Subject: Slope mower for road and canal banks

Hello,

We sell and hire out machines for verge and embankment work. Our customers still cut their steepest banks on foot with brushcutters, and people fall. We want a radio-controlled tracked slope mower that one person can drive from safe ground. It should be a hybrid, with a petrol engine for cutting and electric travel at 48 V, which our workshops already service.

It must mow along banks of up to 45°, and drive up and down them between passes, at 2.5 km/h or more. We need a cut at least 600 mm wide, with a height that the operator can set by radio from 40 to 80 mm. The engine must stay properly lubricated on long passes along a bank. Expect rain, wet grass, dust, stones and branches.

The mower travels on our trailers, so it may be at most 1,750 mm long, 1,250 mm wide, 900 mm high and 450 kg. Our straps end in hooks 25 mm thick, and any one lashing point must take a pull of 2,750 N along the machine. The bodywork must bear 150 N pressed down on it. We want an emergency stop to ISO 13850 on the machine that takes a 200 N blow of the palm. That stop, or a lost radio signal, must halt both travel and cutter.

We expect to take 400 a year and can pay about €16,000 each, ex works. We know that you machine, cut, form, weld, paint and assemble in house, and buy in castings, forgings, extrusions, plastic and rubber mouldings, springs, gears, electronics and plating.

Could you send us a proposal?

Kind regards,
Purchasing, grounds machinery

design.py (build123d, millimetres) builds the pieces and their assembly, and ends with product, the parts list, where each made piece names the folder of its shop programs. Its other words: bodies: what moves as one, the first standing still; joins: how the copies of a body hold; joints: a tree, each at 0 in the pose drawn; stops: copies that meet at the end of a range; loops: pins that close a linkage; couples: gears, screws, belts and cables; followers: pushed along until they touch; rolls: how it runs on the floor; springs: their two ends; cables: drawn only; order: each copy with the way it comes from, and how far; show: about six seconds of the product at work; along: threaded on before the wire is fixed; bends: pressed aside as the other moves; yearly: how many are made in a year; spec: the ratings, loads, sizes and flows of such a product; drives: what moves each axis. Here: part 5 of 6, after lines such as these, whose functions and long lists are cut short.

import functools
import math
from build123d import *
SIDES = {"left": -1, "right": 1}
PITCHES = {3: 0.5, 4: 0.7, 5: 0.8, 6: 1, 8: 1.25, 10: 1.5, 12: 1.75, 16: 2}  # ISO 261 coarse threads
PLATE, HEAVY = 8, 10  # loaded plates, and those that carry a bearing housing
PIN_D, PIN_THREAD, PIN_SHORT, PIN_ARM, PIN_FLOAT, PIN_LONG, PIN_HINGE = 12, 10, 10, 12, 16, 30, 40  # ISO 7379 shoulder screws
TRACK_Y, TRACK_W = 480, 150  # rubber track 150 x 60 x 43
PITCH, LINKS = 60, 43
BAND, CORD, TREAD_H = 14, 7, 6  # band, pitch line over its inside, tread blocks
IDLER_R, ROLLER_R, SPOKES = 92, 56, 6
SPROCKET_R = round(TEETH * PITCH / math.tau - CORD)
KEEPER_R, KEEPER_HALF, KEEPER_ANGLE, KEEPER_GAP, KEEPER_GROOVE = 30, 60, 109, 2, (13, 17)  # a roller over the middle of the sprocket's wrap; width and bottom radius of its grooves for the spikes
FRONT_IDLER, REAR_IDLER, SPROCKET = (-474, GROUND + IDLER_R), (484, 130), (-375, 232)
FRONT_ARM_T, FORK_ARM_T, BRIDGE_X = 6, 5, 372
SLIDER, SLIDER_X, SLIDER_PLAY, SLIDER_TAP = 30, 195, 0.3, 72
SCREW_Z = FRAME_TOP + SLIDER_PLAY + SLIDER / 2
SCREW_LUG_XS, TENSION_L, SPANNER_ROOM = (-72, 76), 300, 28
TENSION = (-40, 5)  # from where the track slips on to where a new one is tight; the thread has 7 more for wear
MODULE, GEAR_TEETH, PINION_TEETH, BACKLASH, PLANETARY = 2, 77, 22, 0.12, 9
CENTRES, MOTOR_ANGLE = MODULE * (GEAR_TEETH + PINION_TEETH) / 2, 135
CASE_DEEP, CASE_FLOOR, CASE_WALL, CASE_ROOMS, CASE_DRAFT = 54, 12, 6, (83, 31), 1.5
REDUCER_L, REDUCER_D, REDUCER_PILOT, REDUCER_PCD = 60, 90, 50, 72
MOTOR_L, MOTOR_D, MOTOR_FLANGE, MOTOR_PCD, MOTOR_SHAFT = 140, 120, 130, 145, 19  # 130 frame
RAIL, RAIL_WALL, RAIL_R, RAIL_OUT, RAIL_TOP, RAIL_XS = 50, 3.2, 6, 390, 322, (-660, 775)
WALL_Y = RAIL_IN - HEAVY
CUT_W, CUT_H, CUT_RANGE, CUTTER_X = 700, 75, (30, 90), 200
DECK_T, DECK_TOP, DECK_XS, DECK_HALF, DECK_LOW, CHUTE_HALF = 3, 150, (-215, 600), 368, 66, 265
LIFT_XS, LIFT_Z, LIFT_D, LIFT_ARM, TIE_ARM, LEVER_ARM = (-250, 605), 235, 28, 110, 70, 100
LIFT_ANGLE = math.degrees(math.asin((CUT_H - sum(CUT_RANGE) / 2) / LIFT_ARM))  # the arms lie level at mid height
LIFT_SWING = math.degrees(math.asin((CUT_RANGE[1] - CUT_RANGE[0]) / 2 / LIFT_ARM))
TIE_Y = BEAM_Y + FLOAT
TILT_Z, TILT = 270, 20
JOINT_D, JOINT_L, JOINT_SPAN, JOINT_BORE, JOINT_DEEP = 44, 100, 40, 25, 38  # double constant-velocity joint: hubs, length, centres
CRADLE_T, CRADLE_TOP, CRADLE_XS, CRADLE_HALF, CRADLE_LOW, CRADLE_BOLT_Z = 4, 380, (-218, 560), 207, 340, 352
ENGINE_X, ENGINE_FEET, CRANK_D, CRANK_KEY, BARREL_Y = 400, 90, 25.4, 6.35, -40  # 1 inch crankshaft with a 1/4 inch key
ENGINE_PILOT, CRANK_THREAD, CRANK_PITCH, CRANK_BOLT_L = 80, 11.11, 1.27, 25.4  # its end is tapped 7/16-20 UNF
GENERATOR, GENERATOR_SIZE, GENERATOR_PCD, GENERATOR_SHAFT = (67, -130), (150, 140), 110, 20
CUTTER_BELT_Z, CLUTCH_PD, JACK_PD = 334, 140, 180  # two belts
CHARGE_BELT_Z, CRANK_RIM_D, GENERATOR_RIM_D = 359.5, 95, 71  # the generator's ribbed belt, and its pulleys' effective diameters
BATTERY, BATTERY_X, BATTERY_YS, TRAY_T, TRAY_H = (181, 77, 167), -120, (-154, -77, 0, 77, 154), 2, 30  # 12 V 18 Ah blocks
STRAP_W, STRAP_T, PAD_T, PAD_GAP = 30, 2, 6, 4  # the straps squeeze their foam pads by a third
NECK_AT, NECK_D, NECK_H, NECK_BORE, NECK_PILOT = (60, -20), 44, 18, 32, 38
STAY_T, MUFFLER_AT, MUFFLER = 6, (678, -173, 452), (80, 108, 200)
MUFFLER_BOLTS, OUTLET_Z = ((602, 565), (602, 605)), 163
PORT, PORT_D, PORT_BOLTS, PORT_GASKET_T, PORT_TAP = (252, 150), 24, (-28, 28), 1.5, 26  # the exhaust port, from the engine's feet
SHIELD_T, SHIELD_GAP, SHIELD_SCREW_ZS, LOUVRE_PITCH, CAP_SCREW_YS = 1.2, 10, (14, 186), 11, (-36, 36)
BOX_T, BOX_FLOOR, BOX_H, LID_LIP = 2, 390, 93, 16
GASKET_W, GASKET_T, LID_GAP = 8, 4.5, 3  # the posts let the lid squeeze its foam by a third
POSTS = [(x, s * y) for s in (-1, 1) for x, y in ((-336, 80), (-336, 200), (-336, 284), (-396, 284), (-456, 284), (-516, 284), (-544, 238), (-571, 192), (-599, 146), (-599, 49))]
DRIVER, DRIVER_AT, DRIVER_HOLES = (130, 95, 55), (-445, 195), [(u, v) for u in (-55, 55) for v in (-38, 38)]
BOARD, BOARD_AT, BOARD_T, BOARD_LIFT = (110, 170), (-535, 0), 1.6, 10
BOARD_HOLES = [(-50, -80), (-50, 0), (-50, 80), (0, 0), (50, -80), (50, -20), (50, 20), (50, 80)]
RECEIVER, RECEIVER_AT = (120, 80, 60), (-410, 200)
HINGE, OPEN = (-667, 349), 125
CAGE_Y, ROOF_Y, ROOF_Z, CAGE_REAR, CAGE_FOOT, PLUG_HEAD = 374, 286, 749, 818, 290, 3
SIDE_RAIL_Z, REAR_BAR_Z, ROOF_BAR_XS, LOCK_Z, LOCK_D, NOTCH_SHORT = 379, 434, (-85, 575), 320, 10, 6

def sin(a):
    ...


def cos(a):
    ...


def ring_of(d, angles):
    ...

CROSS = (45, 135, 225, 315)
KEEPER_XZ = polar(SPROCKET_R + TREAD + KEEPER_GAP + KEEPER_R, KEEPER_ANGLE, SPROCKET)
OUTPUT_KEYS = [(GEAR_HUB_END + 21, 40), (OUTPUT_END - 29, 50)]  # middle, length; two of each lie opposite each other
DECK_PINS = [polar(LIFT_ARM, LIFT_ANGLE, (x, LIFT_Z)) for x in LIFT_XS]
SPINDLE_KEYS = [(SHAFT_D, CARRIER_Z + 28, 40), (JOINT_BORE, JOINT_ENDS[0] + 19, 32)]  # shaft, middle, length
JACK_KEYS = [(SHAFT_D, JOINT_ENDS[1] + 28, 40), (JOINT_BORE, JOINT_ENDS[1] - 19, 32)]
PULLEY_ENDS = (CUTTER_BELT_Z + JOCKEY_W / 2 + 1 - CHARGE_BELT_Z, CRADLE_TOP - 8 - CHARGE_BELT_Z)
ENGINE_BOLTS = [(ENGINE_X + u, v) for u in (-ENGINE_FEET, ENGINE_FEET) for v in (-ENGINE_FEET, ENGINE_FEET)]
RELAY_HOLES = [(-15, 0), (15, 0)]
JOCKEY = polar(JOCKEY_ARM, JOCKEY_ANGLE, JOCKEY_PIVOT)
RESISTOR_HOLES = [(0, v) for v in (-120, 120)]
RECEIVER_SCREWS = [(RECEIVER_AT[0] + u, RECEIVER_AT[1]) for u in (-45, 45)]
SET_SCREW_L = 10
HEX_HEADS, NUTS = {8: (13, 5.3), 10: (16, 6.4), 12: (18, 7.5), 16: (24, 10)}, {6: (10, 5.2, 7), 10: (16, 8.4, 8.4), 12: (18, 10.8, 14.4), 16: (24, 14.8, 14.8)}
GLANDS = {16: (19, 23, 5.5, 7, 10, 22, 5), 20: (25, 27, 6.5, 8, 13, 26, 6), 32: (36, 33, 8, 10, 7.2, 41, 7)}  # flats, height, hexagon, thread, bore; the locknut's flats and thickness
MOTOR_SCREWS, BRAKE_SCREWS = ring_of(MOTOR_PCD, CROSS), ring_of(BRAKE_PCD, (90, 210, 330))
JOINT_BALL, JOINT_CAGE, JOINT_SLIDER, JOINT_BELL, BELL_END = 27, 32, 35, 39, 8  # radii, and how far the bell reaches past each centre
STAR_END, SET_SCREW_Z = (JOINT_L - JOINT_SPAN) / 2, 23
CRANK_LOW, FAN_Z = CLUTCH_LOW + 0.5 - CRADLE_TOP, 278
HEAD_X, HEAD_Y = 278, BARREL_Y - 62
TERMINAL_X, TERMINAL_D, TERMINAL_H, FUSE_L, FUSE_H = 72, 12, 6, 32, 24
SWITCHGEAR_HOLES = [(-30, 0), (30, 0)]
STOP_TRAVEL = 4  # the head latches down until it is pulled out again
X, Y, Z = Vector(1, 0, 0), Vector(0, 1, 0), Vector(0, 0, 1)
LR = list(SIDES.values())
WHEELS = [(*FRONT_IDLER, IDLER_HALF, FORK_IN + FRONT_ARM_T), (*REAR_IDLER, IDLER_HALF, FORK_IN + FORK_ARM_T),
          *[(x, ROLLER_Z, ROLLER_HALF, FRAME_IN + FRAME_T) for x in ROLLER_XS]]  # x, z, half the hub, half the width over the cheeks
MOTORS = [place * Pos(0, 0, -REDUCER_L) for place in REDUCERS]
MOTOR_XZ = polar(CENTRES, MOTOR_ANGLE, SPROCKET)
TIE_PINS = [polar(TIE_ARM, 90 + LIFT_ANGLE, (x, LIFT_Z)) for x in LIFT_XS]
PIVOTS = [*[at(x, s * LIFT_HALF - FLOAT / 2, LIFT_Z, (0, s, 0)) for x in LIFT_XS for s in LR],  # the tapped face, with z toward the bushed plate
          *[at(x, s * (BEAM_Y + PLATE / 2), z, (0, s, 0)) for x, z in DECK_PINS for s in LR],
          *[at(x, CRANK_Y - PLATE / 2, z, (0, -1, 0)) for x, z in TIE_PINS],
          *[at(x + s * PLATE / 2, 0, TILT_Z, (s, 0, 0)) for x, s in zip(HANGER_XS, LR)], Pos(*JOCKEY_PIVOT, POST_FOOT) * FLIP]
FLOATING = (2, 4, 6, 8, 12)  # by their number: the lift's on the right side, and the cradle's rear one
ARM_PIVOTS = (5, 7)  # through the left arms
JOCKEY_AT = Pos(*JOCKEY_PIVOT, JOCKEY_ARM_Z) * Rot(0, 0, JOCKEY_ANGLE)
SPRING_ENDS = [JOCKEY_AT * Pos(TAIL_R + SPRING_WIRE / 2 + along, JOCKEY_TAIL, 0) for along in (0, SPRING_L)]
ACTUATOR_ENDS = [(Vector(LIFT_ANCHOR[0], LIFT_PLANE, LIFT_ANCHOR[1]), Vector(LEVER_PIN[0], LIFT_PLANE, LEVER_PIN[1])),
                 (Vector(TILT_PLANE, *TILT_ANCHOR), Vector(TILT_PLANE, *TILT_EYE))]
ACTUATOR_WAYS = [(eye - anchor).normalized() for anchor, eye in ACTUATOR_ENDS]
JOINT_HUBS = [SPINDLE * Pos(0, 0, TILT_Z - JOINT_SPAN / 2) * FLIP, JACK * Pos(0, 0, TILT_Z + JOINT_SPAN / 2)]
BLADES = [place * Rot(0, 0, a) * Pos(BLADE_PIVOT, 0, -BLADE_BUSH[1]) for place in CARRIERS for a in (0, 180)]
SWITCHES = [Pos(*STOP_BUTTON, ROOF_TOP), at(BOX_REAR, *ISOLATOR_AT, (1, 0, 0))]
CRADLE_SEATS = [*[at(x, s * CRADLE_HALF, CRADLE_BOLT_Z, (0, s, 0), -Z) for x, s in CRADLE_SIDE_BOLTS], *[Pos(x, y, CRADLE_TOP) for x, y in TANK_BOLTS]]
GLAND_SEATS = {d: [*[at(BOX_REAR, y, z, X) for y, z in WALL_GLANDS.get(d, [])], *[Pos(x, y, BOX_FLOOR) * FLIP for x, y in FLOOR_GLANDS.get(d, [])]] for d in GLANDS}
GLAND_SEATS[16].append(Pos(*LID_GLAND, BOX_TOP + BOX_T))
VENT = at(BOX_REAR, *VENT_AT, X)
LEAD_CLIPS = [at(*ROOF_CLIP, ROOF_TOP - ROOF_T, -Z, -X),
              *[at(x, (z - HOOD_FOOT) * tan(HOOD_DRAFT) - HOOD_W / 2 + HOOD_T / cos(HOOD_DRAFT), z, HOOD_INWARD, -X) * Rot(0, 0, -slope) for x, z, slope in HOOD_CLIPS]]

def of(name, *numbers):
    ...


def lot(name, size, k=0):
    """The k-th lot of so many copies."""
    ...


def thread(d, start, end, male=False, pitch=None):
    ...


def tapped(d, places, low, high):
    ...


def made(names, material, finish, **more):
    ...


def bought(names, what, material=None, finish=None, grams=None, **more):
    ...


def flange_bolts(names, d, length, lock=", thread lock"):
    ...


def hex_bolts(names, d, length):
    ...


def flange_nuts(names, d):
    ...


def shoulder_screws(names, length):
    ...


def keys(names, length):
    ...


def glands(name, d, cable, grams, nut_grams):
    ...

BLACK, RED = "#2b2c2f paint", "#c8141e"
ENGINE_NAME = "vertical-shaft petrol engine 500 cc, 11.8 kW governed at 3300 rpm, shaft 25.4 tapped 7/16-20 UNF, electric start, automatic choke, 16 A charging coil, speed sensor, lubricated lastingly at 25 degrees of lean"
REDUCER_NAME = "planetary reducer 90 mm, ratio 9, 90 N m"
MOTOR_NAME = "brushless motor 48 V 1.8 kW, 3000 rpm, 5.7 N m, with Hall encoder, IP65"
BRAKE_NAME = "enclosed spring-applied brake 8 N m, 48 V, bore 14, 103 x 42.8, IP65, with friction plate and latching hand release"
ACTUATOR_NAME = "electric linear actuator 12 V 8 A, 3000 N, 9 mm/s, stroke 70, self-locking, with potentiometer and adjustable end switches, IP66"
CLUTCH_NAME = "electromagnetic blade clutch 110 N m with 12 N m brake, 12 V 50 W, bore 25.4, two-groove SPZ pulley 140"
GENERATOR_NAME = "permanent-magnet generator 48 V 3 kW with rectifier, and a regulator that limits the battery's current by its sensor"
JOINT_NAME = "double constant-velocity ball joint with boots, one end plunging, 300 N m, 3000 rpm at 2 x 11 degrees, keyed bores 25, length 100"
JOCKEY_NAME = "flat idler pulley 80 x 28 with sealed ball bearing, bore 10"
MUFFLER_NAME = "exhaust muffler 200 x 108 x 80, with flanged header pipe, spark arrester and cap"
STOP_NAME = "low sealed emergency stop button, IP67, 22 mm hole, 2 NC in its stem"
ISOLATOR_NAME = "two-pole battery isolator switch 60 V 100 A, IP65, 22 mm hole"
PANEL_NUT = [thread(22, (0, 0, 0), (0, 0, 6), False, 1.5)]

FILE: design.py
SET_SCREW_THREAD = [thread(8, (-JOINT_D / 2, 0, SET_SCREW_Z), (-JOINT_BORE / 2, 0, SET_SCREW_Z))]

pieces = {
    **made("Left rail, Right rail, Front beam, Rear beam, Hanger, Hanger gusset, Drive wall, Keeper plate, Box stand, Lift bracket, Short boss, Long boss, Flap hanger, "
           "Track frame, Front arm, Outrigger, Outrigger gusset, Mounting plate, Screw lug, Fork arm, Fork bridge, Slide bar, Gear cover, "
           "Lift shaft, Lift arm, Lift crank, Rear lift arm, Rear lift crank, Tie bar, Deck shell, Chute, Baffle, Deck beam, Tower, Deck rib, Spindle plate, "
           "Cradle, Cradle hanger, Clutch stop, Jockey post, Jockey arm, Spring anchor, Muffler stay, Lid post, Hinge sleeve, Roof, Nose plate, Guard tab, Hood tab, Tank strap", "mild steel S235", BLACK),
    **made("Left hoop, Right hoop, Side rail, Rear bar, Roof bar, Guard hoop, Hinge plate, Catch plate, Cage stop, Lift lever, Blade carrier", "structural steel S355", BLACK),
    **made("Control box, Box lid, Cowl, Battery tray, Tank tray, Battery strap, Belt bulkhead, Left belt guard, Right belt guard, Backing plate", "steel DC01", BLACK),
    **made("Muffler shield", "steel DC01", "#56585c paint"),
    **made("Guard plate", "steel DC01", f"{RED} paint"),
    **made("Clamp strip, Chute strip", "mild steel S235", "#4a4038 paint"),
    **made("End washer, Frame tie", "mild steel S235", "zinc steel"),
    **made("Dust cap", "free-cutting steel 11SMnPb30", "zinc steel"),
    **made("Idler axle, Roller axle, Keeper pin, Wrap shield, Cutter hub, Crank pulley, Generator pulley", "steel C45", "zinc steel"),
    **made("Track core, Track spike", "steel C45", "blackened steel"),
    **made("Jockey spring", "spring steel", "zinc steel"),
    **made("Jack pulley", "cast iron", "blackened steel"),
    **made("Output shaft, Spindle, Jack shaft", "alloy steel 42CrMo4", "blackened steel"),
    **made("Final gear, Pinion, Blade bush", "case-hardening steel 16MnCr5", "steel"),
    **made("Blade", "alloy steel 42CrMo4", BLACK),
    **made("Idler, Roller, Sprocket", "ductile iron", BLACK),
    **made("Gear case", "aluminium A356", "aluminium"),
    **made("Bearing housing", "aluminium 6061-T6", "aluminium"),
    **made("Track", "rubber NR", "#33322f rubber"),
    **made("Rear flap, Front flap, Chute flap", "rubber EPDM", "#33322f rubber"),
    **made("Hood", "ASA", f"{RED} plastic"),
    **made("Fuel tank", "HDPE", "black plastic"),
    **made("Keeper roller", "acetal (POM)", "black plastic"),
    **made("Control board", "FR4", "green"),
    **flange_bolts("Cradle bolt, Box bolt", 6, 10), **flange_bolts("Flap bolt", 6, 20, lock=""), **flange_bolts("Hood bolt", 6, 16, lock=""),
    **flange_bolts("Frame bolt, Generator bolt", 8, 16), **flange_bolts("Muffler bolt", 8, 16, lock=", serrated flange"),
    **hex_bolts("Engine bolt", 8, 20), **hex_bolts("Jack housing bolt", 8, 25), **hex_bolts("Jockey bolt, Keeper bolt", 10, 30),  # their low heads clear the generator's belt
    **flange_bolts("Spindle housing bolt", 8, 25), **flange_bolts("Axle bolt, End bolt", 10, 20),
    **flange_bolts("Carrier bolt", 10, 40), **flange_bolts("Tie bolt", 12, 25),
    **bought("Crank bolt", "hex flange bolt 7/16-20 UNF x 1, grade 8, zinc flake, thread lock", "steel, grade 8", "zinc steel", 38,
             threads=[thread(CRANK_THREAD, (0, 0, -2 * CRANK_PITCH), (0, 0, -CRANK_BOLT_L), True, CRANK_PITCH)]),
    **flange_nuts("Jack housing nut, Stand nut", 8), **flange_nuts("Carrier nut, Hinge nut", 10),
    **shoulder_screws("Pivot screw", PIN_SHORT), **shoulder_screws("Arm screw", PIN_ARM), **shoulder_screws("Floating screw", PIN_FLOAT), **shoulder_screws("Actuator screw", PIN_LONG), **shoulder_screws("Hinge screw", PIN_HINGE),
    **keys("Gear key", OUTPUT_KEYS[0][1]), **keys("Sprocket key", OUTPUT_KEYS[1][1]), **keys("Pulley key", JACK_KEYS[0][2]), **keys("Hub key", SPINDLE_KEYS[0][2]), **keys("Joint key", JACK_KEYS[1][2]),
    **bought("Tension screw", f"ISO4017 M16x{TENSION_L}", finish="zinc steel"), **bought("Tension nut, Tension lock nut", "ISO4032 M16", finish="zinc steel"), **bought("Pivot nut", "ISO4032 M10"),
    **bought("Blade bolt", "ISO4017 M12x30, class 10.9"), **bought("Blade nut", "ISO7040 M12"), **bought("Hood nut, Flap nut", "ISO7040 M6"),
    **bought("Case screw", "ISO4762 M8x70, thread lock"), **bought("Motor screw", "ISO4762 M8x25, thread lock"), **bought("Brake screw", "ISO4762 M5x50, thread lock"),
    **bought("Reducer screw", "ISO10642 M6x20, thread lock"), **bought("Joint screw", f"ISO4026 M8x{SET_SCREW_L}, thread lock"), **bought("Terminal screw", "ISO4762 M5x10, with captive spring washer"),
    **bought("Shield screw", "ISO7380 M5x10, stainless, high-temperature thread lock"), **bought("Guard screw", "ISO7380 M5x8, thread lock"),
    **bought("Exhaust screw", "ISO4762 M8x140, stainless, high-temperature thread lock"), **bought("Relay screw", "ISO7380 M5x12, thread lock"), **bought("Stand bolt", "ISO7380 M8x25"),
    **bought("Lid screw, Unit screw", "ISO7380 M5x10, with sealing ring, nylon patch"), **bought("Board screw", "ISO7380 M3x6, thread lock"),
    **bought("Box nut, Cradle nut", "CLINCH M6"), **bought("Board standoff", f"STANDOFF M3x{BOARD_LIFT}"), **bought("Cover dowel", "ISO2338 6x20"), **bought("Frame dowel", "ISO2338 10x16"),
    **bought("Wheel bearing inner ring, Wheel bearing outer ring", "BEARING 6204"),
    **bought("Shaft bearing inner ring", "ball bearing 6206-2RS C3, 30 x 62 x 16", "bearing steel 100Cr6", "steel", 65),
    **bought("Shaft bearing outer ring", "ball bearing 6206-2RS C3, 30 x 62 x 16", "bearing steel 100Cr6", "steel", 135),
    **bought("Hood spacer", "steel spacer 6.4 x 9 x 3.2, zinc plated", "steel", "zinc steel", 0.8),
    **bought("Pivot bush", "flanged plain bush 12 x 14 x 9, flange 20, plastic", "filled pa6 with solid lubricant", "dark grey plastic", 0.8),
    **bought("Shaft circlip", "shaft circlip DIN 471 30 x 1.5, groove 28.6 x 1.6", "spring steel", "blackened steel", 3.2, flexible=True),
    **bought("Pinion circlip", "shaft circlip DIN 471 20 x 1.2, groove 19 x 1.3", "spring steel", "blackened steel", 1.3, flexible=True),
    **bought("Output seal", "rotary shaft seal 40 x 62 x 7, type A, nbr", "rubber NBR", "black rubber", 27),
    **glands("Small gland", 16, "4.5 to 10", 6.4, 1.3), **glands("Large gland", 20, "7 to 13", 12.8, 2), **glands("Motor gland", 32, "4 x 7", 34, 5),
    **bought("Lead grommet", "cable grommet for a 12 mm hole in 4 mm, bore 6", "silicone", "black rubber", 1),
    **bought("Exhaust gasket", "the engine's exhaust gasket, graphite on steel, 1.5 thick", "stainless steel", "grey paint", 6),
    **bought("Vent plug", "membrane vent plug M16 x 1.5, IP67", "PA6", "black plastic", 4, threads=[thread(16, (0, 0, 0), (0, 0, -GLANDS[16][3]), True, 1.5)]),
    **bought("Lid gasket", f"self-adhesive EPDM foam strip {GASKET_W} x {GASKET_T}", "foam", "black rubber", 9),
    **bought("Battery pad", f"self-adhesive EPDM foam strip {STRAP_W} x {PAD_T}", "foam", "black rubber", 11), **bought("Tank pad", f"self-adhesive NBR foam strip {STRAP_W} x {PAD_T}", "foam", "black rubber", 5),
    **bought("Harness clip", "rubber-lined steel P-clip for 10 mm, with an M6 hole", "steel", "zinc steel", 10.8),
    **bought("Lead clip", "self-adhesive cable clip 19 x 19, for 5 mm", "PA6", "black plastic", 1),
    **bought("Rail plug", "finned tube end plug for tube 50 x 50 x 3.2", "LDPE", "black plastic", 7, flexible=True),
    **bought("Hoop plug", "finned tube end plug for round tube 25.4 x 2.3", "TPE", "black rubber", 2),
    **bought("Lock pin", "ball lock pin 10 x 40, round handle, stainless", "stainless steel 304", "stainless steel", 45),
    **bought("Track cords", "endless ply of 20 brass-plated steel cords 1.6, calendered in rubber, with plain edges", "steel cord in rubber", "#33322f rubber", 730, flexible=True),
    **bought("Cutter belt", "cogged narrow V-belt XPZ 912, 9.7 x 8, length within 2 mm, one of a matched pair", "rubber", "black rubber", 58),
    **bought("Jockey pulley", JOCKEY_NAME, "steel", "zinc steel", 220), **bought("Jockey hub", JOCKEY_NAME, "steel", "steel", 40),
    **bought("Generator belt", "V-ribbed belt 5PK 975, ISO 9982, five ribs, 17.8 x 4.5", "rubber", "black rubber", 90),
    **bought("Reducer case", REDUCER_NAME, "aluminium", "aluminium", 2000, threads=[*tapped(6, ring_of(REDUCER_PCD, CROSS), 0, -13.5), *tapped(8, MOTOR_SCREWS, -REDUCER_L, 15 - REDUCER_L)]),
    **bought("Reducer output", REDUCER_NAME, "steel", "steel", 550), **bought("Reducer input", REDUCER_NAME, "steel", "steel", 150),
    **bought("Travel motor stator", MOTOR_NAME, "aluminium", "black paint", 4800, threads=tapped(5, BRAKE_SCREWS, -MOTOR_L, 10 - MOTOR_L)),
    **bought("Travel motor rotor", MOTOR_NAME, "steel", "steel", 2200),
    **bought("Brake body", BRAKE_NAME, "mild steel S235", "zinc steel", 1750), **bought("Brake disc", BRAKE_NAME, "steel", "black", 144),
    **bought("Actuator body", ACTUATOR_NAME, "aluminium", "#a9b7c6 paint", 1300), **bought("Actuator rod", ACTUATOR_NAME, "stainless steel", "chrome", 300),
    **bought("Joint bell", JOINT_NAME, "steel", "blackened steel", 660), **bought("Joint star", JOINT_NAME, "steel", "blackened steel", 430, threads=SET_SCREW_THREAD),
    **bought("Joint cage", JOINT_NAME, "steel", "steel", 100), **bought("Joint slider", JOINT_NAME, "steel", "steel", 60), **bought("Joint boot", JOINT_NAME, "rubber NBR", "black rubber", 16),
    **bought("Engine block", ENGINE_NAME, "aluminium", "#4a4b4d paint", 19000,
             threads=[*tapped(8, [(x - ENGINE_X, y) for x, y in ENGINE_BOLTS], 0, 20), *[thread(8, (PORT[0], HEAD_Y, PORT[1] + z), (PORT[0], HEAD_Y + PORT_TAP, PORT[1] + z)) for z in PORT_BOLTS]]),
    **bought("Engine crankshaft", ENGINE_NAME, "steel", "#3a3b3e paint", 10500, threads=[thread(CRANK_THREAD, (0, 0, CRANK_LOW), (0, 0, CRANK_LOW + 28), False, CRANK_PITCH)]),
    **bought("Engine shroud", ENGINE_NAME, "steel", "black paint", 1500), **bought("Engine head cover", ENGINE_NAME, "steel", "#26272a paint", 900),
    **bought("Engine air cleaner", ENGINE_NAME, "PP", "black plastic", 500), **bought("Engine carburettor", ENGINE_NAME, "zinc", "#c9c19a paint", 600),
    **bought("Engine fuel pump", ENGINE_NAME, "PA6", "#9c2a22 plastic", 120), **bought("Engine starter", ENGINE_NAME, "steel", "zinc steel", 1900),
    **bought("Engine oil filter", ENGINE_NAME, "steel", "#c23a30 paint", 250),
    **bought("Muffler cap", MUFFLER_NAME, "steel", "#56585c paint", 140),
    **bought("Muffler", MUFFLER_NAME, "stainless steel", "#77787a paint", 2400,
             threads=[*[thread(8, (x - MUFFLER_AT[0], -CRADLE_HALF - MUFFLER_AT[1], z - MUFFLER_AT[2]), (x - MUFFLER_AT[0], 12 - CRADLE_HALF - MUFFLER_AT[1], z - MUFFLER_AT[2])) for x, z in MUFFLER_BOLTS],
                      *[thread(5, (MUFFLER[0] / 2 + SHIELD_GAP, y, z), (MUFFLER[0] / 2 - 2, y, z)) for y in (-36, 36) for z in SHIELD_SCREW_ZS],
                      *tapped(5, [(0, y) for y in CAP_SCREW_YS], MUFFLER[2] + SHIELD_GAP, MUFFLER[2] - 2)]),

    **bought("Clutch rotor", CLUTCH_NAME, "steel", "zinc steel", 2600), **bought("Clutch field", CLUTCH_NAME, "steel", "zinc steel", 1400),
    **bought("Generator case", GENERATOR_NAME, "aluminium", "#b9c3cf paint", 5200, threads=tapped(8, ring_of(GENERATOR_PCD, CROSS), 0, 16)),
    **bought("Generator rotor", GENERATOR_NAME, "steel", "steel", 2800, threads=tapped(10, [(0, 0)], CHARGE_BELT_Z + PULLEY_ENDS[0] + 0.5 - CRADLE_TOP, CHARGE_BELT_Z + PULLEY_ENDS[0] + 20.5 - CRADLE_TOP)),
    **bought("Travel battery, Starter battery", "sealed lead-acid battery 12 V 18 Ah, 181 x 77 x 167, M5 terminals", "ABS", "#202124 plastic", 5400,
             threads=tapped(5, [(-TERMINAL_X, 0), (TERMINAL_X, 0)], BATTERY[2] + TERMINAL_H, BATTERY[2] - TERMINAL_H)),
    **bought("Battery fuse", "battery-post fuse 125 A 58 V, in its cover", "PA6", "red plastic", 70), **bought("Control fuse", "battery-post fuse 20 A 32 V, in its cover", "PA6", "red plastic", 60),
    **bought("Battery sensor", "battery-post current sensor 200 A, in its cover", "PA6", "black plastic", 80),
    **bought("Start relay", "sealed relay 12 V 40 A, coil 80 ohm, IP67", "PA6", "black plastic", 60, threads=tapped(5, RELAY_HOLES, 0, 10)),
    **bought("Ignition relay", "sealed changeover relay 12 V 20 A, coil 80 ohm, IP67", "PA6", "black plastic", 60, threads=tapped(5, RELAY_HOLES, 0, 10)),
    **bought("Red boot", "battery terminal cover", "rubber EPDM", "red rubber", 8), **bought("Black boot", "battery terminal cover", "rubber EPDM", "black rubber", 8),
    **bought("Filler neck", "spin-weld filler neck M44 x 3", "HDPE", "black plastic", 16, threads=[thread(NECK_D, (0, 0, NECK_H), (0, 0, 3), True, 3)]),
    **bought("Filler cap", "fuel cap 44 mm with gasket and roll-over vent", "PA6", "yellow plastic", 30, threads=[thread(NECK_D, (0, 0, 0), (0, 0, -14), False, 3)]),
    **bought("Pickup grommet", "fuel tank grommet for a 14 mm hole", "rubber NBR", "black rubber", 2), **bought("Fuel pickup", "fuel pickup elbow with dip tube and strainer", "acetal (POM)", "black plastic", 14),
    **bought("Motor driver", "brushless motor driver 48 V, 50 A lasting, 100 A peak, with brake output and wired enable", "aluminium", "aluminium", 850, threads=tapped(5, DRIVER_HOLES, 0, 10)),
    **bought("Main contactor", "contactor 60 V 150 A, coil 12 V with diode, 100 ohm pre-charge resistor", "PA6", "black plastic", 380, threads=tapped(5, SWITCHGEAR_HOLES, 0, 10)),
    **bought("Main fuse", "fuse holder with 100 A 58 V fuse", "PA6", "grey plastic", 90, threads=tapped(5, SWITCHGEAR_HOLES, 0, 10)),
    **bought("Brake relay", "safety relay, coil 12 V 0.1 A, two force-guided NO contacts 60 V 2 A", "PA6", "yellow plastic", 110, threads=tapped(5, SWITCHGEAR_HOLES, 0, 10)),
    **bought("Braking chopper", "braking chopper for 48 V, 40 A, cuts in at 57 V", "aluminium", "aluminium", 160, threads=tapped(5, SWITCHGEAR_HOLES, 0, 10)),
    **bought("Braking resistor", "aluminium-cased braking resistor 1.8 ohm, 300 W lasting, 1.8 kW for 40 s, with thermal switch, IP65", "aluminium", "aluminium", 750, threads=tapped(5, RESISTOR_HOLES, 0, 10)),
    **bought("Radio receiver", "2.4 GHz radio receiver with aerial, serial output, two stop relays 30 V 8 A that open when the signal is lost or stop is pressed, IP65, sold paired with its hand-held transmitter (two sticks, switches, stop button)", "PC", "#8d9096 plastic", 260, threads=tapped(5, [(x - RECEIVER_AT[0], 0) for x, _ in RECEIVER_SCREWS], 0, 10)),
    **bought("Isolator body", ISOLATOR_NAME, "PA6", "black plastic", 160, threads=[thread(22, (0, 0, 11), (0, 0, -BOX_T), True, 1.5)]), **bought("Isolator knob", ISOLATOR_NAME, "PA6", "red plastic", 12),
    **bought("Isolator spindle", ISOLATOR_NAME, "PA6", "black plastic", 4), **bought("Isolator nut", ISOLATOR_NAME, "PA6", "grey plastic", 4, threads=PANEL_NUT),
    **bought("Stop button body", STOP_NAME, "PA6", "black plastic", 42, threads=[thread(22, (0, 0, -0.5), (0, 0, -13), True, 1.5)]), **bought("Stop button head", STOP_NAME, "PA6", "red plastic", 14),
    **bought("Stop button nut", STOP_NAME, "PA6", "grey plastic", 4, threads=PANEL_NUT),
}
pieces["Slide bar"]["threads"] = [thread(16, (0, 0, BRIDGE_X - SLIDER_X), (0, 0, BRIDGE_X - SLIDER_X - SLIDER_TAP))]

bodies, joins, joints, couples, drives, stops = {"frame": []}, [], [], [], [], []


def hinge(name, on, moves, point, axis, copies, **more):
    bodies[moves] = copies
    joints.append({"name": name, "type": "hinge", "on": on, "moves": moves, "at": list(point), "axis": list(axis), **more})


def join(kind, first, *others):
    joins.extend([first, other, kind] for other in others)


def put(copies, way=None, travel=60):
    step = {"put": [copies] if isinstance(copies, str) else copies}
    return {**step, "from": list(way), "travel": travel} if way else step


def led(copies, *moves):
    return {**put(copies), "path": [list(move) for move in moves]}


def group(name, *steps):
    return {"group": name, "steps": list(steps)}


def rings(kind, n):
    return [f"{kind} bearing inner ring-{n}", f"{kind} bearing outer ring-{n}"]


# ---------------------------------------------------------------- chassis: MAG fillet welds, powder-coated afterwards
chassis = [put("Left rail-1"), put(["Front beam-1", "Rear beam-1"], Y), put("Right rail-1", Y), put("Flap hanger-1", -Z), put("Long boss-1", Y),
           put(lot("Hanger", 4) + lot("Lift bracket", 4), -Z), put(lot("Hanger gusset", 8), -Z, 120)]
join("weld", "Rear beam-1", "Flap hanger-1")
join("weld", "Left rail-1", "Long boss-1")
for k in range(4):
    join("weld", f"Hanger-{k + 1}", *lot("Hanger gusset", 2, k))
for i, (side, s) in enumerate(SIDES.items()):
    n, out, rail = i + 1, Y * s, f"{side.title()} rail-1"
    join("weld", rail, "Front beam-1", "Rear beam-1", *lot("Hanger", 2, i), *lot("Hanger gusset", 4, i), *of("Lift bracket", n, n + 2), f"Drive wall-{n}", f"Hinge plate-{n}", f"Catch plate-{n}", f"Keeper plate-{n}")
    join("weld", f"Hinge plate-{n}", f"Cage stop-{2 * i + 1}")
    join("weld", f"Catch plate-{n}", f"Cage stop-{2 * i + 2}")
    join("press", rail, *of("Rail plug", n, n + 2))
    chassis += [put(f"Drive wall-{n}", -out), put([f"Hinge plate-{n}", f"Catch plate-{n}", f"Keeper plate-{n}"], out), put(lot("Cage stop", 2, i), -out)]
order = [group("chassis", *chassis), put("@chassis"), put(lot("Rail plug", 2), -X, 20), put(lot("Rail plug", 2, 1), X, 20)]

# ---------------------------------------------------------------- travel drives and undercarriages
# Two nuts, jammed on the tension screw, take its thrust to the rear lug; the lock nut clamps the front lug against the screw's head.
LOCK_NUT_RUN = round((SCREW_LUG_XS[1] - SCREW_LUG_XS[0] - PLATE - NUTS[16][1]) / PITCHES[16] * 360)
cases, covers, motors, sprockets, stands, undercarriages, tracks = [], [], [], [], [], [], []
for i, (side, s) in enumerate(SIDES.items()):
    n, out, y = i + 1, Y * s, s * TRACK_Y
    a, b = 2 * i + 1, 2 * i + 2
    key_way = Vector(-cos(MOTOR_ANGLE), 0, -sin(MOTOR_ANGLE))
    hinge(f"{side} track", "frame", f"{side} sprocket", (SPROCKET[0], y, SPROCKET[1]), Y,
          [f"{name}-{n}" for name in ("Output shaft", "Final gear", "Wrap shield", "Sprocket", "End washer", "End bolt")]
          + lot("Shaft bearing inner ring", 2, i) + lot("Gear key", 2, i) + lot("Sprocket key", 2, i) + [f"Shaft circlip-{n + 2}"])
    hinge(f"{side} keeper", "frame", f"{side} keeper", (KEEPER_XZ[0], y, KEEPER_XZ[1]), Y, [f"Keeper roller-{n}"])
    hinge(f"{side} pinion", "frame", f"{side} pinion", (MOTOR_XZ[0], s * (WALL_Y - CASE_DEEP), MOTOR_XZ[1]), Y, [f"Pinion-{n}", f"Pinion circlip-{n}", f"Reducer output-{n}"])
    hinge(f"{side} rotor", "frame", f"{side} rotor", (MOTOR_XZ[0], s * (WALL_Y - CASE_DEEP - MOTOR_L), MOTOR_XZ[1]), Y, [f"Travel motor rotor-{n}", f"Reducer input-{n}", f"Brake disc-{n}"])
    couples += [{"follows": f"{side} pinion", "drive": f"{side} track", "ratio": -GEAR_TEETH / PINION_TEETH, "between": [f"Pinion-{n}", f"Final gear-{n}"]},
                {"follows": f"{side} rotor", "drive": f"{side} pinion", "ratio": PLANETARY, "between": [f"Reducer input-{n}", f"Reducer output-{n}"], "unit": True}]
    drives.append({"joint": f"{side} track", "by": [f"Travel motor stator-{n}", f"Travel motor rotor-{n}"], "rated": 160, "peak": 300, "speed": 570, "brake": True})
    join("press", f"Output shaft-{n}", *lot("Shaft bearing inner ring", 2, i))
    join("press", f"Gear case-{n}", *lot("Shaft bearing outer ring", 2, i), f"Output seal-{n}", *lot("Cover dowel", 2, i))
    cases += [group(f"{side} gear case", put(f"Gear case-{n}"), put(lot("Cover dowel", 2, i), -out, 25), put(rings("Shaft", a), -out), put(f"Output shaft-{n}", out, 150),
                    put(rings("Shaft", b), out, 100), put(f"Output seal-{n}", out, 80), put(f"Wrap shield-{n}", out, 80),
                    led(f"Gear key-{a}", key_way * 8, -out * 60), led(f"Gear key-{b}", -key_way * 8, -out * 60), put(f"Final gear-{n}", -out), put(f"Shaft circlip-{n + 2}", -out, 10)),
              led(f"@{side} gear case", -out * 200, Z * 320)]
    covers += [group(f"{side} reducer", put([f"Reducer {part}-{n}" for part in ("case", "output", "input")]), put(f"Gear cover-{n}", out), put(lot("Reducer screw", 4, i), out, 30),
                     put(f"Pinion-{n}", out), put(f"Pinion circlip-{n}", out, 10)),
               led(f"@{side} reducer", -out * 65, Z * 320), put(lot("Case screw", 6, i), -out, 75)]
    motors += [group(f"{side} motor", put([f"Travel motor stator-{n}", f"Travel motor rotor-{n}"]), put([f"Brake body-{n}", f"Brake disc-{n}"], -out), put(lot("Brake screw", 3, i), -out)),
               led(f"@{side} motor", -out * 34, Z * 320), *[led(f"Motor screw-{4 * i + k + 1}", -out * 30, Z * (-150 if (MOTORS[i] * Pos(*screw)).position.Z < MOTOR_XZ[1] - 1 else 150)) for k, screw in enumerate(MOTOR_SCREWS)]]
    sprockets += [put(f"Sprocket key-{a}", key_way, 10), put(f"Sprocket key-{b}", -key_way, 10), put(f"Sprocket-{n}", out), put(f"End washer-{n}", out), put(f"End bolt-{n}", out)]
    stands += [put(f"Box stand-{n}", Z), put(lot("Stand bolt", 2, i), out, 30), put(lot("Stand nut", 2, i), -out, 15)]

    fork = [*lot("Fork arm", 2, i), f"Fork bridge-{n}", f"Slide bar-{n}", f"Idler axle-{b}"]
    fork += [copy for name in ("Wheel bearing inner ring", "Dust cap", "Axle bolt") for copy in lot(name, 2, 6 * i + 1)]
    bodies[f"{side} fork"] = fork
    joints.append({"name": f"{side} tension", "type": "slide", "on": "frame", "moves": f"{side} fork", "at": [BRIDGE_X, y, SCREW_Z], "axis": [1, 0, 0], "range": list(TENSION)})
    hinge(f"{side} tension screw", "frame", f"{side} tension screw", (SCREW_LUG_XS[1], y, SCREW_Z), X, [f"Tension screw-{n}", *lot("Tension nut", 2, i)],
          holds_by=[f"Tension lock nut-{n}", f"Screw lug-{a}"], after={f"{side} lock nut": 360})
    bodies[f"{side} lock nut"] = [f"Tension lock nut-{n}"]
    joints.append({"name": f"{side} lock nut", "type": "screw", "on": f"{side} tension screw", "moves": f"{side} lock nut", "at": [SCREW_LUG_XS[0], y, SCREW_Z], "axis": [1, 0, 0],
                   "pitch": PITCHES[16], "range": [0, LOCK_NUT_RUN]})
    stops += [{"joint": f"{side} lock nut", "at": angle, "between": [f"Tension lock nut-{n}", f"Screw lug-{k}"]} for k, angle in ((a, 0), (b, LOCK_NUT_RUN))]
    couples.append({"follows": f"{side} tension", "drive": f"{side} tension screw", "ratio": -PITCHES[16] / 360, "between": [f"Slide bar-{n}", f"Tension screw-{n}"]})
    stops.append({"joint": f"{side} tension", "at": TENSION[0], "between": [f"Fork bridge-{n}", f"Track frame-{n}"]})
    join("weld", f"Fork bridge-{n}", *lot("Fork arm", 2, i), f"Slide bar-{n}")
    join("weld", f"Track frame-{n}", *lot("Front arm", 2, i), *lot("Outrigger", 2, i), *lot("Screw lug", 2, i))
    for k in (a, b):
        join("weld", f"Outrigger-{k}", f"Outrigger gusset-{k}", f"Mounting plate-{k}")
        join("press", f"Mounting plate-{k}", f"Frame dowel-{k}")
    steps = [group(f"{side} track frame", put(f"Track frame-{n}"), put(lot("Front arm", 2, i), -X), put(lot("Outrigger", 2, i) + lot("Screw lug", 2, i), Z),
                   put(lot("Outrigger gusset", 2, i), out), put(lot("Mounting plate", 2, i), -out)),
             put(f"@{side} track frame"), put(lot("Frame dowel", 2, i), -out, 15),
             group(f"{side} fork", put(f"Fork bridge-{n}"), put(f"Slide bar-{n}", -X), put(f"Fork arm-{a}", -Y), put(f"Fork arm-{b}", Y)),
             put(f"@{side} fork", X, 180), put(lot("Frame tie", 2, i), -Z)]
    for k, (x, z, *_) in enumerate(WHEELS):
        name = f"{side} {('front idler', 'rear idler')[k]}" if k < 2 else f"{side} roller {k - 1}"
        wheel, number = ("Idler", 2 * i + k + 1) if k < 2 else ("Roller", 4 * i + k - 1)
        near, far = 12 * i + 2 * k + 1, 12 * i + 2 * k + 2
        hinge(name, f"{side} fork" if k == 1 else "frame", name, (x, y, z), Y, [f"{wheel}-{number}", *of("Wheel bearing outer ring", near, far)])
        lead = {"drive": f"{side} front idler", "between": [f"{wheel}-{number}", f"Idler-{a}"]}
        if not k:
            lead = {"drive": f"{side} track", "between": [f"Idler-{a}", f"Sprocket-{n}"], "ratio": round((SPROCKET_R + CORD) / (IDLER_R + CORD), 3)}
        couples.append({"follows": name, **lead, "belt": f"Track-{n}"})
        join("press", f"{wheel}-{number}", *of("Wheel bearing outer ring", near, far))
        steps += [group(name, put(f"{wheel}-{number}"), put(rings("Wheel", near), -Y, 20), put(f"{wheel} axle-{number}", Y, 110), put(rings("Wheel", far), Y, 30),
                        put(f"Dust cap-{near}", -Y, 15), put(f"Dust cap-{far}", Y, 15)),
                  put(f"@{name}", -Z, 150)]
    for way, first in ((-Y, 0), (Y, 1)):
        steps.append(put(lot("Axle bolt", 12, i)[first::2] + lot("Tie bolt", 4, i)[first::2], way, 30))
    steps += [put([f"Tension lock nut-{n}", f"Tension nut-{a}"], Z), put(f"Tension nut-{b}", Z), put(f"Tension screw-{n}", -X, 310)]
    inserts = lot("Track cords", 2, i) + lot("Track core", LINKS, i) + lot("Track spike", LINKS, i)
    join("overmould", f"Track-{n}", *inserts)
    undercarriages += [group(f"{side} undercarriage", *steps), put(f"@{side} undercarriage", -Z, 200), put(lot("Frame bolt", 8, i), -out, 20)]
    tracks += [group(f"{side} rubber track", put(inserts), {"put": [f"Track-{n}"], "in_place": "poured"}),  # the rubber is pressed round cords, cores and spikes
               {"put": [f"@{side} rubber track"], "in_place": "wound"},  # it is lifted over the wheels with the fork drawn in
               group(f"{side} keeper", put(f"Keeper pin-{n}"), put(f"Keeper roller-{n}", out, 130), put(f"End washer-{n + 5}", out), put(f"End bolt-{n + 4}", out)),
               led(f"@{side} keeper", Vector(cos(KEEPER_ANGLE), 0, sin(KEEPER_ANGLE)) * 15, out * 200), led(f"Keeper bolt-{n}", -out * 31, Z * 150)]

# ---------------------------------------------------------------- lift
PIVOT_WAYS = [Plane(place).z_dir for place in PIVOTS]


def bush(n):
    return put(f"Pivot bush-{n}", -PIVOT_WAYS[n - 1], 12)


def pins(*numbers):
    """The shoulder screws of these pivots."""
    kinds = {"Floating screw": FLOATING, "Arm screw": ARM_PIVOTS, "Pivot screw": [n for n in range(1, len(PIVOTS) + 1) if n not in FLOATING + ARM_PIVOTS]}
    return [f"{name}-{pivots.index(n) + 1}" for n in numbers for name, pivots in kinds.items() if n in pivots]


def pivot(n):
    return put(pins(n), PIVOT_WAYS[n - 1], 36)


def pivot_nut(n, *moves):
    """It locks a pivot screw that stands in a plate."""
    return led(f"Pivot nut-{n - 4}", -PIVOT_WAYS[n - 1] * 9, *moves)


BUSHED = [*lot("Lift bracket", 4), "Lift arm-1", "Lift crank-1", None, None, "Tie bar-1", "Tie bar-1", *lot("Tower", 2), "Jockey arm-1"]  # two ride on their screws, in the rear arms' slots
joins += [[plate, f"Pivot bush-{k + 1}", "press"] for k, plate in enumerate(BUSHED) if plate]
join("weld", "Lift shaft-1", "Lift arm-1", "Lift crank-1", "Lift lever-1")
join("weld", "Lift shaft-2", "Rear lift arm-1", "Rear lift crank-1")
join("weld", "Lift lever-1", "Short boss-1")
LIFT_RANGE = [round(way * LIFT_SWING - LIFT_ANGLE, 2) for way in (-1, 1)]
hinge("deck lift", "frame", "front lift shaft", (LIFT_XS[0], 0, LIFT_Z), -Y,
      ["Lift shaft-1", "Lift arm-1", "Lift crank-1", "Lift lever-1", "Short boss-1", *pins(1, 2, 9), "Pivot nut-5", *of("Pivot bush", 5, 6), "Actuator screw-2"], range=LIFT_RANGE)
hinge("rear lift shaft", "frame", "rear lift shaft", (LIFT_XS[1], 0, LIFT_Z), -Y, ["Lift shaft-2", "Rear lift arm-1", "Rear lift crank-1", *pins(3, 4, 10), "Pivot nut-6"])
hinge("tie bar", "front lift shaft", "tie bar", (TIE_PINS[0][0], TIE_Y, TIE_PINS[0][1]), Y, ["Tie bar-1", *of("Pivot bush", 9, 10)])
hinge("deck pins", "front lift shaft", "deck", (DECK_PINS[0][0], 0, DECK_PINS[0][1]), Y,
      ["Deck shell-1", "Chute-1", *lot("Baffle", 2), *lot("Deck beam", 2), *lot("Tower", 2), *lot("Deck rib", 3), "Short boss-2", "Spindle plate-1", "Bearing housing-1",
       *lot("Spindle housing bolt", 4), *of("Shaft bearing outer ring", 5, 6), *pins(5, 6, 7, 8), *lot("Pivot nut", 4), *of("Pivot bush", 7, 8, 11, 12), "Actuator screw-3",
       "Front flap-1", "Clamp strip-2", "Chute flap-1", "Chute strip-1", *[copy for name in ("Flap bolt", "Flap nut") for k in (1, 2) for copy in lot(name, 5, k)]])
linkage = [group("tie bar", put("Tie bar-1"), bush(9), bush(10)), put("@tie bar")]
for k, kind in ((1, "Lift"), (2, "Rear lift")):
    linkage += [group(f"lift shaft {k}", put(f"Lift shaft-{k}"), *[put("Lift lever-1", -Y), put("Short boss-1", Y)] * (k == 1), put(f"{kind} arm-1", -Y), put(f"{kind} crank-1", Y), bush(2 * k + 3), bush(2 * k + 4)),
                put(f"@lift shaft {k}", -Z, 150), pivot(8 + k), pivot_nut(8 + k, Y * 30)]
order += [*[bush(n) for n in (1, 2, 3, 4)], group("lift linkage", *linkage), put("@lift linkage", -Z, 400), *[pivot(n) for n in (1, 2, 3, 4)], *cases, *covers, *motors, *sprockets, *stands, *undercarriages]

# ---------------------------------------------------------------- deck and cutter
join("weld", "Deck shell-1", "Chute-1", *lot("Baffle", 2), *lot("Deck beam", 2), *lot("Tower", 2), *lot("Deck rib", 2), "Spindle plate-1")
join("weld", "Tower-1", "Short boss-2")
join("weld", "Chute-1", "Deck rib-3")
for beam in lot("Deck beam", 2):
    join("weld", beam, *lot("Tower", 2), *lot("Deck rib", 3))
join("press", "Spindle-1", *of("Shaft bearing inner ring", 5, 6))
join("press", "Jack shaft-1", *of("Shaft bearing inner ring", 7, 8))
join("press", "Bearing housing-1", *of("Shaft bearing outer ring", 5, 6))
join("press", "Bearing housing-2", *of("Shaft bearing outer ring", 7, 8))
hinge("cutter", "deck", "cutter", (CUTTER_X, 0, DECK_TOP), Z,
      ["Spindle-1", "Hub key-1", "Joint key-1", "Cutter hub-1", "Shaft circlip-1", "Joint star-1", "Joint screw-1", "End washer-3", "End bolt-3", *of("Shaft bearing inner ring", 5, 6), *lot("Blade carrier", 2),
       *[copy for name in ("Carrier bolt", "Carrier nut", "Blade bush", "Blade bolt", "Blade nut") for copy in lot(name, 4)]])
for k, place in enumerate(BLADES):
    hinge(f"blade {k + 1}", "cutter", f"blade {k + 1}", place.position, Z, [f"Blade-{k + 1}"])


def cartridge(n, shaft):
    """A bearing housing with its shaft."""
    return group(f"housing {n}", put(f"Bearing housing-{n}"), put(rings("Shaft", 2 * n + 3), -Z, 30), put(shaft, Z, 170), put(rings("Shaft", 2 * n + 4), Z, 70), put(f"Shaft circlip-{n}", Z))


order += [group("deck",
                group("deck weldment", put("Deck shell-1"), put("Chute-1", X), put(["Spindle plate-1", *lot("Baffle", 2)], -Z, 100), put(lot("Deck beam", 2), Z), put(lot("Tower", 2) + lot("Deck rib", 3), Z), put("Short boss-2", X)),
                put("@deck weldment"), bush(11), bush(12), cartridge(1, "Spindle-1"), put("@housing 1", Z, 100), put(lot("Spindle housing bolt", 4), Z),
                put("Hub key-1", X, 10), put("Joint key-1", X, 10), put(["Joint bell-1", "Joint slider-1", *lot("Joint cage", 2), *lot("Joint star", 2), *lot("Joint boot", 2)], Z), put("Joint screw-1", -X, 30),
                group("cutter", put("Cutter hub-1"), put("Blade carrier-1", -Z), put("Blade carrier-2", Z), put(lot("Carrier bolt", 4), -Z), put(lot("Carrier nut", 4), Z),
                      put(lot("Blade", 4), -Z, 20), put(lot("Blade bush", 4), -Z, 20), put(lot("Blade bolt", 4), -Z, 40), put(lot("Blade nut", 4), Z, 20)),
                put("@cutter", -Z, 100), put("End washer-3", -Z), put("End bolt-3", -Z),
                put("Front flap-1", -X), put("Clamp strip-2", -X), put(lot("Flap bolt", 5, 1), -X, 20), led(lot("Flap nut", 5, 1), X * 10, -Z * 100),
                put("Chute flap-1", X), put("Chute strip-1", X), put(lot("Flap bolt", 5, 2), X, 20), led(lot("Flap nut", 5, 2), -X * 10, -Z * 100)),
          put("@deck", -Z, 300), *[step for n in (5, 6, 7, 8) for step in (pivot(n), pivot_nut(n, -PIVOT_WAYS[n - 1] * 25, Z * 250))]]

# ---------------------------------------------------------------- cradle
ENGINE_PARTS = [f"Engine {part}-1" for part in ("block", "shroud", "head cover", "air cleaner", "carburettor", "fuel pump", "starter", "oil filter")]
BATTERIES = [*lot("Travel battery", 4), "Starter battery-1"]
CRADLE_WELDED = [*lot("Cradle hanger", 2), "Clutch stop-1", "Jockey post-1", "Spring anchor-1", *lot("Belt bulkhead", 2), "Muffler stay-1", "Battery tray-1", "Tank tray-1"]
BELT_GUARDS = ["Left belt guard-1", "Right belt guard-1"]
join("weld", "Cradle-1", *CRADLE_WELDED)
join("weld", "Cradle hanger-1", "Short boss-3")
join("weld", "Fuel tank-1", "Filler neck-1")
join("press", "Cradle-1", *lot("Cradle nut", len(CRADLE_SEATS)))
join("press", "Pickup grommet-1", "Fuel tank-1", "Fuel pickup-1")
join("glue", "Battery strap-1", "Battery pad-1")
join("glue", "Tank strap-1", "Tank pad-1")
BOOTS = [*lot("Red boot", 3), *lot("Black boot", 4)]
joins += [[battery, boot, "press"] for battery, boot in zip([*BATTERIES[1:-1], *BATTERIES[:3], BATTERIES[4]], BOOTS)]
join("press", "Cradle-1", "Lead grommet-1")
hinge("engine tilt", "deck", "cradle", (CUTTER_X, 0, TILT_Z), X,
      ["Cradle-1", *CRADLE_WELDED, "Short boss-3", *pins(11, 12, 13), *of("Pivot nut", 7, 8), "Actuator screw-4", "Bearing housing-2", *of("Shaft bearing outer ring", 7, 8), *ENGINE_PARTS, *BATTERIES,
       *[copy for name in ("Jack housing bolt", "Jack housing nut", "Engine bolt", "Generator bolt") for copy in lot(name, 4)], *BELT_GUARDS, "Jockey spring-1", "Lead grommet-1", "Start relay-1", "Ignition relay-1", *lot("Relay screw", 4),
       "Muffler-1", "Muffler cap-1", "Exhaust gasket-1", *lot("Exhaust screw", 2), *lot("Muffler bolt", 2), "Muffler shield-1", *lot("Shield screw", 6),
       "Clutch field-1", "Generator case-1", *lot("Cutter belt", 2), "Generator belt-1", *BOOTS, "Battery fuse-1", "Control fuse-1", "Battery sensor-1", *lot("Terminal screw", 10),
       "Battery strap-1", "Battery pad-1", "Fuel tank-1", "Filler neck-1", "Filler cap-1", "Pickup grommet-1", "Fuel pickup-1", "Tank strap-1", "Tank pad-1", "Cowl-1", *lot("Harness clip", 3),
       *lot("Cradle bolt", len(CRADLE_SEATS)), *lot("Cradle nut", len(CRADLE_SEATS))], range=[-TILT, TILT])
hinge("engine", "cradle", "crankshaft", (ENGINE_X, 0, CRADLE_TOP), -Z, ["Engine crankshaft-1", "Crank pulley-1", "Clutch rotor-1", "End washer-5", "Crank bolt-1"])  # clockwise from above
hinge("generator", "cradle", "generator rotor", (*GENERATOR, CRADLE_TOP), Z, ["Generator rotor-1", "Generator pulley-1", "End washer-4", "End bolt-4"])
hinge("jack shaft", "cradle", "jack shaft", (CUTTER_X, 0, CRADLE_TOP), Z,
      ["Jack shaft-1", "Pulley key-1", "Joint key-2", "Jack pulley-1", "Shaft circlip-2", "Joint star-2", "Joint screw-2", *of("Shaft bearing inner ring", 7, 8)])
hinge("lower cage", "cutter", "lower cage", JOINT_HUBS[0].position, X, ["Joint cage-1"])
hinge("joint bell", "lower cage", "joint bell", JOINT_HUBS[0].position, Y, ["Joint bell-1", *lot("Joint boot", 2)])
bodies["joint slider"] = ["Joint slider-1"]
joints.append({"name": "joint plunge", "type": "slide", "on": "joint bell", "moves": "joint slider", "at": list(JOINT_HUBS[1].position), "axis": list(Z)})
hinge("upper cage", "jack shaft", "upper cage", JOINT_HUBS[1].position, X, ["Joint cage-2"])
hinge("jockey arm", "cradle", "jockey arm", JOCKEY_AT.position, Z, ["Jockey arm-1", "Pivot bush-13", "Jockey hub-1", "Jockey bolt-1"], range=[-12, 6])
hinge("jockey", "jockey arm", "jockey", (*JOCKEY, CUTTER_BELT_Z), Z, ["Jockey pulley-1"])
springs = [{"copy": "Jockey spring-1", "from": ["jockey arm", list(SPRING_ENDS[0].position)], "to": ["cradle", list(SPRING_ENDS[1].position)]}]
followers = [{"joint": "jockey arm", "between": ["Jockey pulley-1", "Cutter belt-1"], "toward": -1}]
bends = [[f"Joint boot-{n}", f"Joint star-{n}"] for n in (1, 2)]
couples += [{"follows": "jack shaft", "drive": "engine", "between": ["Jack pulley-1", "Clutch rotor-1"], "belt": "Cutter belt-1"},
            {"follows": "generator", "drive": "engine", "between": ["Generator pulley-1", "Crank pulley-1"], "belt": "Generator belt-1"},
            {"follows": "jockey", "drive": "engine", "between": ["Jockey pulley-1", "Clutch rotor-1"], "belt": "Cutter belt-2", "crossed": True}]
loops = [{"between": ["rear lift shaft", "deck"], "type": "slot", "along": [cos(LIFT_ANGLE), 0, sin(LIFT_ANGLE)], "at": [DECK_PINS[1][0], 0, DECK_PINS[1][1]], "axis": list(Y)},
         {"between": ["tie bar", "rear lift shaft"], "at": [TIE_PINS[1][0], TIE_Y, TIE_PINS[1][1]], "axis": list(Y)},
         *[{"between": ["joint slider", "upper cage"], "at": list(JOINT_HUBS[1].position + Y * s * JOINT_CAGE), "axis": list(Y)} for s in LR]]
for k, (name, base, moved, pin_way) in enumerate((("lift", "frame", "front lift shaft", Y), ("tilt", "deck", "cradle", X))):
    anchor, eye = ACTUATOR_ENDS[k]
    hinge(f"{name} actuator swing", base, f"{name} actuator", anchor, pin_way, [f"Actuator body-{k + 1}"])
    bodies[f"{name} ram"] = [f"Actuator rod-{k + 1}"]
    joints.append({"name": f"{name} ram", "type": "slide", "on": f"{name} actuator", "moves": f"{name} ram", "at": list(anchor), "axis": list(ACTUATOR_WAYS[k])})
    loops.append({"between": [f"{name} ram", moved], "at": list(eye), "axis": list(pin_way)})
    order += [put([f"Actuator body-{k + 1}", f"Actuator rod-{k + 1}"], Z, 200), led(f"Actuator screw-{2 * k + 1}", pin_way * 50, Z * 250)]
# The actuators have no brake: their screws lock themselves
drives += [{"joint": "deck lift", "by": ["Actuator body-1", "Actuator rod-1"], "rated": 280, "peak": 340, "speed": 5, "brake": True},
           {"joint": "engine tilt", "by": ["Actuator body-2", "Actuator rod-2"], "rated": 230, "peak": 280, "speed": 6, "brake": True},
           {"joint": "engine", "by": ["Engine block-1", "Engine crankshaft-1"], "rated": 34, "peak": 38, "speed": 3300 * 6}]
CRADLE_WAYS = [Plane(place).z_dir for place in CRADLE_SEATS]
# A belt is changed with the guards off, the spring unhooked, the jack shaft drawn up and the clutch let down. The generator's is tightened in its slots.
# The belts are endless, and are laid round their pulleys
order += [put("Actuator screw-2", -Y, 50),
          group("cradle",
                group("cradle weldment", put("Cradle-1"), put([*lot("Cradle hanger", 2), "Clutch stop-1", "Jockey post-1", "Spring anchor-1", *lot("Belt bulkhead", 2)], -Z), put("Short boss-3", X), put("Muffler stay-1", -Y), put(["Battery tray-1", "Tank tray-1"], Z)),
                put("@cradle weldment"), *[put(f"Cradle nut-{k + 1}", -way, 10) for k, way in enumerate(CRADLE_WAYS)],
                put("Lead grommet-1", Z, 10), put(["Start relay-1", "Ignition relay-1"], Z), put(lot("Relay screw", 4), -Z, 15),
                cartridge(2, "Jack shaft-1"), put("@housing 2", Z, 120), put(lot("Jack housing bolt", 4), -Z), put(lot("Jack housing nut", 4), Z),
                put([*ENGINE_PARTS, "Engine crankshaft-1"], Z, 300), put(lot("Engine bolt", 4), -Z), put(["Generator case-1", "Generator rotor-1"], Z, 200), put(lot("Generator bolt", 4), -Z),
                put(["Crank pulley-1", "Generator pulley-1"], -Z, 120), {"put": ["Generator belt-1"], "in_place": "wound"},
                put("Pulley key-1", Y, 10), put("Jack pulley-1", -Z, 100), put("Joint key-2", Y, 10), put(["Clutch rotor-1", "Clutch field-1"], -Z, 100), {"put": lot("Cutter belt", 2), "in_place": "wound"},
                put(of("End washer", 4, 5), -Z), put(["End bolt-4", "Crank bolt-1"], -Z),
                group("jockey", put("Jockey arm-1"), bush(13), put(["Jockey pulley-1", "Jockey hub-1"], Z), put("Jockey bolt-1", Z)), put("@jockey", -Z, 100), pivot(13), put("Jockey spring-1", -Z, 100),
                put(BELT_GUARDS[0], -Y, 220), put(BELT_GUARDS[1], Y, 220), put(of("Cradle bolt", 8, 9), -Y), put(of("Cradle bolt", 10, 11), Y),
                put("Exhaust gasket-1", -Y), put(["Muffler-1", "Muffler cap-1"], X, 200), put(lot("Exhaust screw", 2), -Y, 150), put(lot("Muffler bolt", 2), -Y),
                put("Muffler shield-1", X, 120), put(lot("Shield screw", 4), X), put(of("Shield screw", 5, 6), Z),
                *[put(battery, Z, 200) for battery in BATTERIES], put(["Battery fuse-1", "Control fuse-1", "Battery sensor-1"], Z), put(lot("Terminal screw", 10), Z), put(BOOTS, Z),
                group("tank", put("Fuel tank-1"), put("Filler neck-1", Z), put("Pickup grommet-1", Z, 15), put("Fuel pickup-1", Z, 200)), put("@tank", Z, 200), put("Filler cap-1", Z),
                *[group(f"{what.lower()} strap", put(f"{what} strap-1"), put(f"{what} pad-1", -Z, 230)) for what in ("Battery", "Tank")], put("@battery strap", Z, 250), put("@tank strap", Z, 250),
                put(of("Cradle bolt", 12, 13), Z, 15), put("Cowl-1", Y, 150), put(lot("Harness clip", 3), -Y), put(of("Cradle bolt", 1, 5, 6, 7), -Y), put(of("Cradle bolt", 2, 3, 4), Y)),
          put("@cradle", Z, 300), led(pins(11), -X * 110, Z * 350), led(pins(12), X * 130, Y * 200, Z * 500), *[pivot_nut(n, -Y * 250, Z * 450) for n in (11, 12)],
          led("Actuator screw-4", X * 50, -Z * 110, -Y * 450), led("Joint screw-2", -Y * 260, Z * 500), *tracks,
          put("Rear flap-1", X), put("Clamp strip-1", X), put(lot("Flap bolt", 5), X, 20), put(lot("Flap nut", 5), -X, 15)]

# ---------------------------------------------------------------- control box
def fitted(part, nut, place):
    """A gland or vent from outside, and its nut from inside."""
    way = Plane(place).z_dir
    return [put(part, way, 15), put(nut, -way, 15)]


FITTINGS = {d: [fitted(f"{name}-{k + 1}", f"{name} nut-{k + 1}", place) for k, place in enumerate(GLAND_SEATS[d])] for d, name in ((16, "Small gland"), (20, "Large gland"), (32, "Motor gland"))}
join("weld", "Control box-1", *lot("Lid post", len(POSTS)))
hinge("isolator", "frame", "isolator knob", SWITCHES[1].position, X, ["Isolator spindle-1", "Isolator knob-1"], range=[0, 90], holds_by=["Isolator spindle-1", "Isolator body-1"])
join("press", "Isolator spindle-1", "Isolator knob-1")
join("press", "Control box-1", *lot("Box nut", 8), *lot("Board standoff", len(BOARD_HOLES)))
join("glue", "Box lid-1", "Lid gasket-1")
order += [group("control box", put("Control box-1"), put(lot("Box nut", 4), Y, 10), put(lot("Box nut", 4, 1), -Y, 10), put(lot("Lid post", len(POSTS)), Z), put(lot("Board standoff", len(BOARD_HOLES)), -Z, 15),
                put("Braking resistor-1", -Z), put(of("Unit screw", 19, 20), Z, 15), *sum(FITTINGS[16][:-1] + FITTINGS[20] + FITTINGS[32], []), *fitted("Vent plug-1", f"Small gland nut-{len(FITTINGS[16]) + 1}", VENT),
                put(["Isolator body-1", "Isolator spindle-1"], -X, 30), put("Isolator nut-1", X, 15), put("Isolator knob-1", X, 15),
                put([*lot("Motor driver", 2), "Main contactor-1", "Main fuse-1", "Brake relay-1", "Braking chopper-1"], Z, 110), put(lot("Unit screw", 16), -Z, 15), put("Control board-1", Z, 110), put(lot("Board screw", len(BOARD_HOLES)), Z, 15)),
          put("@control box", Z, 150), put(lot("Box bolt", 4), -Y, 15), put(lot("Box bolt", 4, 1), Y, 15),
          group("lid", put("Box lid-1"), put("Lid gasket-1", -Z, 20), *FITTINGS[16][-1], put("Radio receiver-1", Z), put(of("Unit screw", 17, 18), -Z, 15)),
          put("@lid", Z), put(lot("Lid screw", len(POSTS)), Z, 15)]

# ---------------------------------------------------------------- hood and cage
for i, hoop in enumerate(("Left hoop-1", "Right hoop-1")):
    join("weld", hoop, f"Hinge sleeve-{i + 1}", f"Side rail-{i + 1}", "Rear bar-1", *lot("Roof bar", 2), "Nose plate-1")
    join("weld", f"Side rail-{i + 1}", *lot("Hood tab", 2, i))
    join("press", hoop, *lot("Hoop plug", 2, i))
join("weld", "Roof-1", *lot("Roof bar", 2), "Left hoop-1", "Right hoop-1")
join("glue", "Roof-1", "Lead clip-1")
join("glue", "Hood-1", *lot("Lead clip", len(LEAD_CLIPS))[1:])
join("weld", "Rear bar-1", "Guard hoop-1", *lot("Guard tab", 2))
for i, (side, s) in enumerate(SIDES.items()):
    bodies[f"{side} lock pin"] = [f"Lock pin-{i + 1}"]
    joints.append({"name": f"{side} lock pin", "type": "slide", "on": "frame", "moves": f"{side} lock pin", "at": [CAGE_REAR, s * RAIL_OUT, LOCK_Z], "axis": [0, s, 0], "range": [0, 50], "comes_out": True})
    stops += [{"joint": "hood", "at": angle, "between": [copy, f"Cage stop-{2 * i + k}"]} for k, angle, copy in ((1, OPEN, f"{side.title()} hoop-1"), (2, 0, f"Hoop plug-{2 * i + 2}"))]
# Cage and hood swing forward past their dead centre, and lie open on two stops.
hinge("hood", "frame", "hood", (HINGE[0], 0, HINGE[1]), -Y,
      ["Left hoop-1", "Right hoop-1", *lot("Hinge sleeve", 2), *lot("Hoop plug", 4), *lot("Side rail", 2), "Rear bar-1", *lot("Roof bar", 2), "Roof-1", "Nose plate-1", "Guard hoop-1", *lot("Guard tab", 2), "Guard plate-1",
       *lot("Guard screw", 2), "Hood-1", *[copy for name in ("Hood tab", "Hood bolt", "Hood spacer", "Backing plate", "Hood nut") for copy in lot(name, 4)],
       "Stop button body-1", "Stop button nut-1", *lot("Lead clip", len(LEAD_CLIPS))], range=[0, OPEN], after={f"{side} lock pin": 50 for side in SIDES})
bodies["stop button"] = ["Stop button head-1"]
joints.append({"name": "stop button", "type": "slide", "on": "hood", "moves": "stop button", "at": list(SWITCHES[0].position), "axis": list(-Z), "range": [0, STOP_TRAVEL],
               "holds_by": ["Stop button head-1", "Stop button body-1"]})
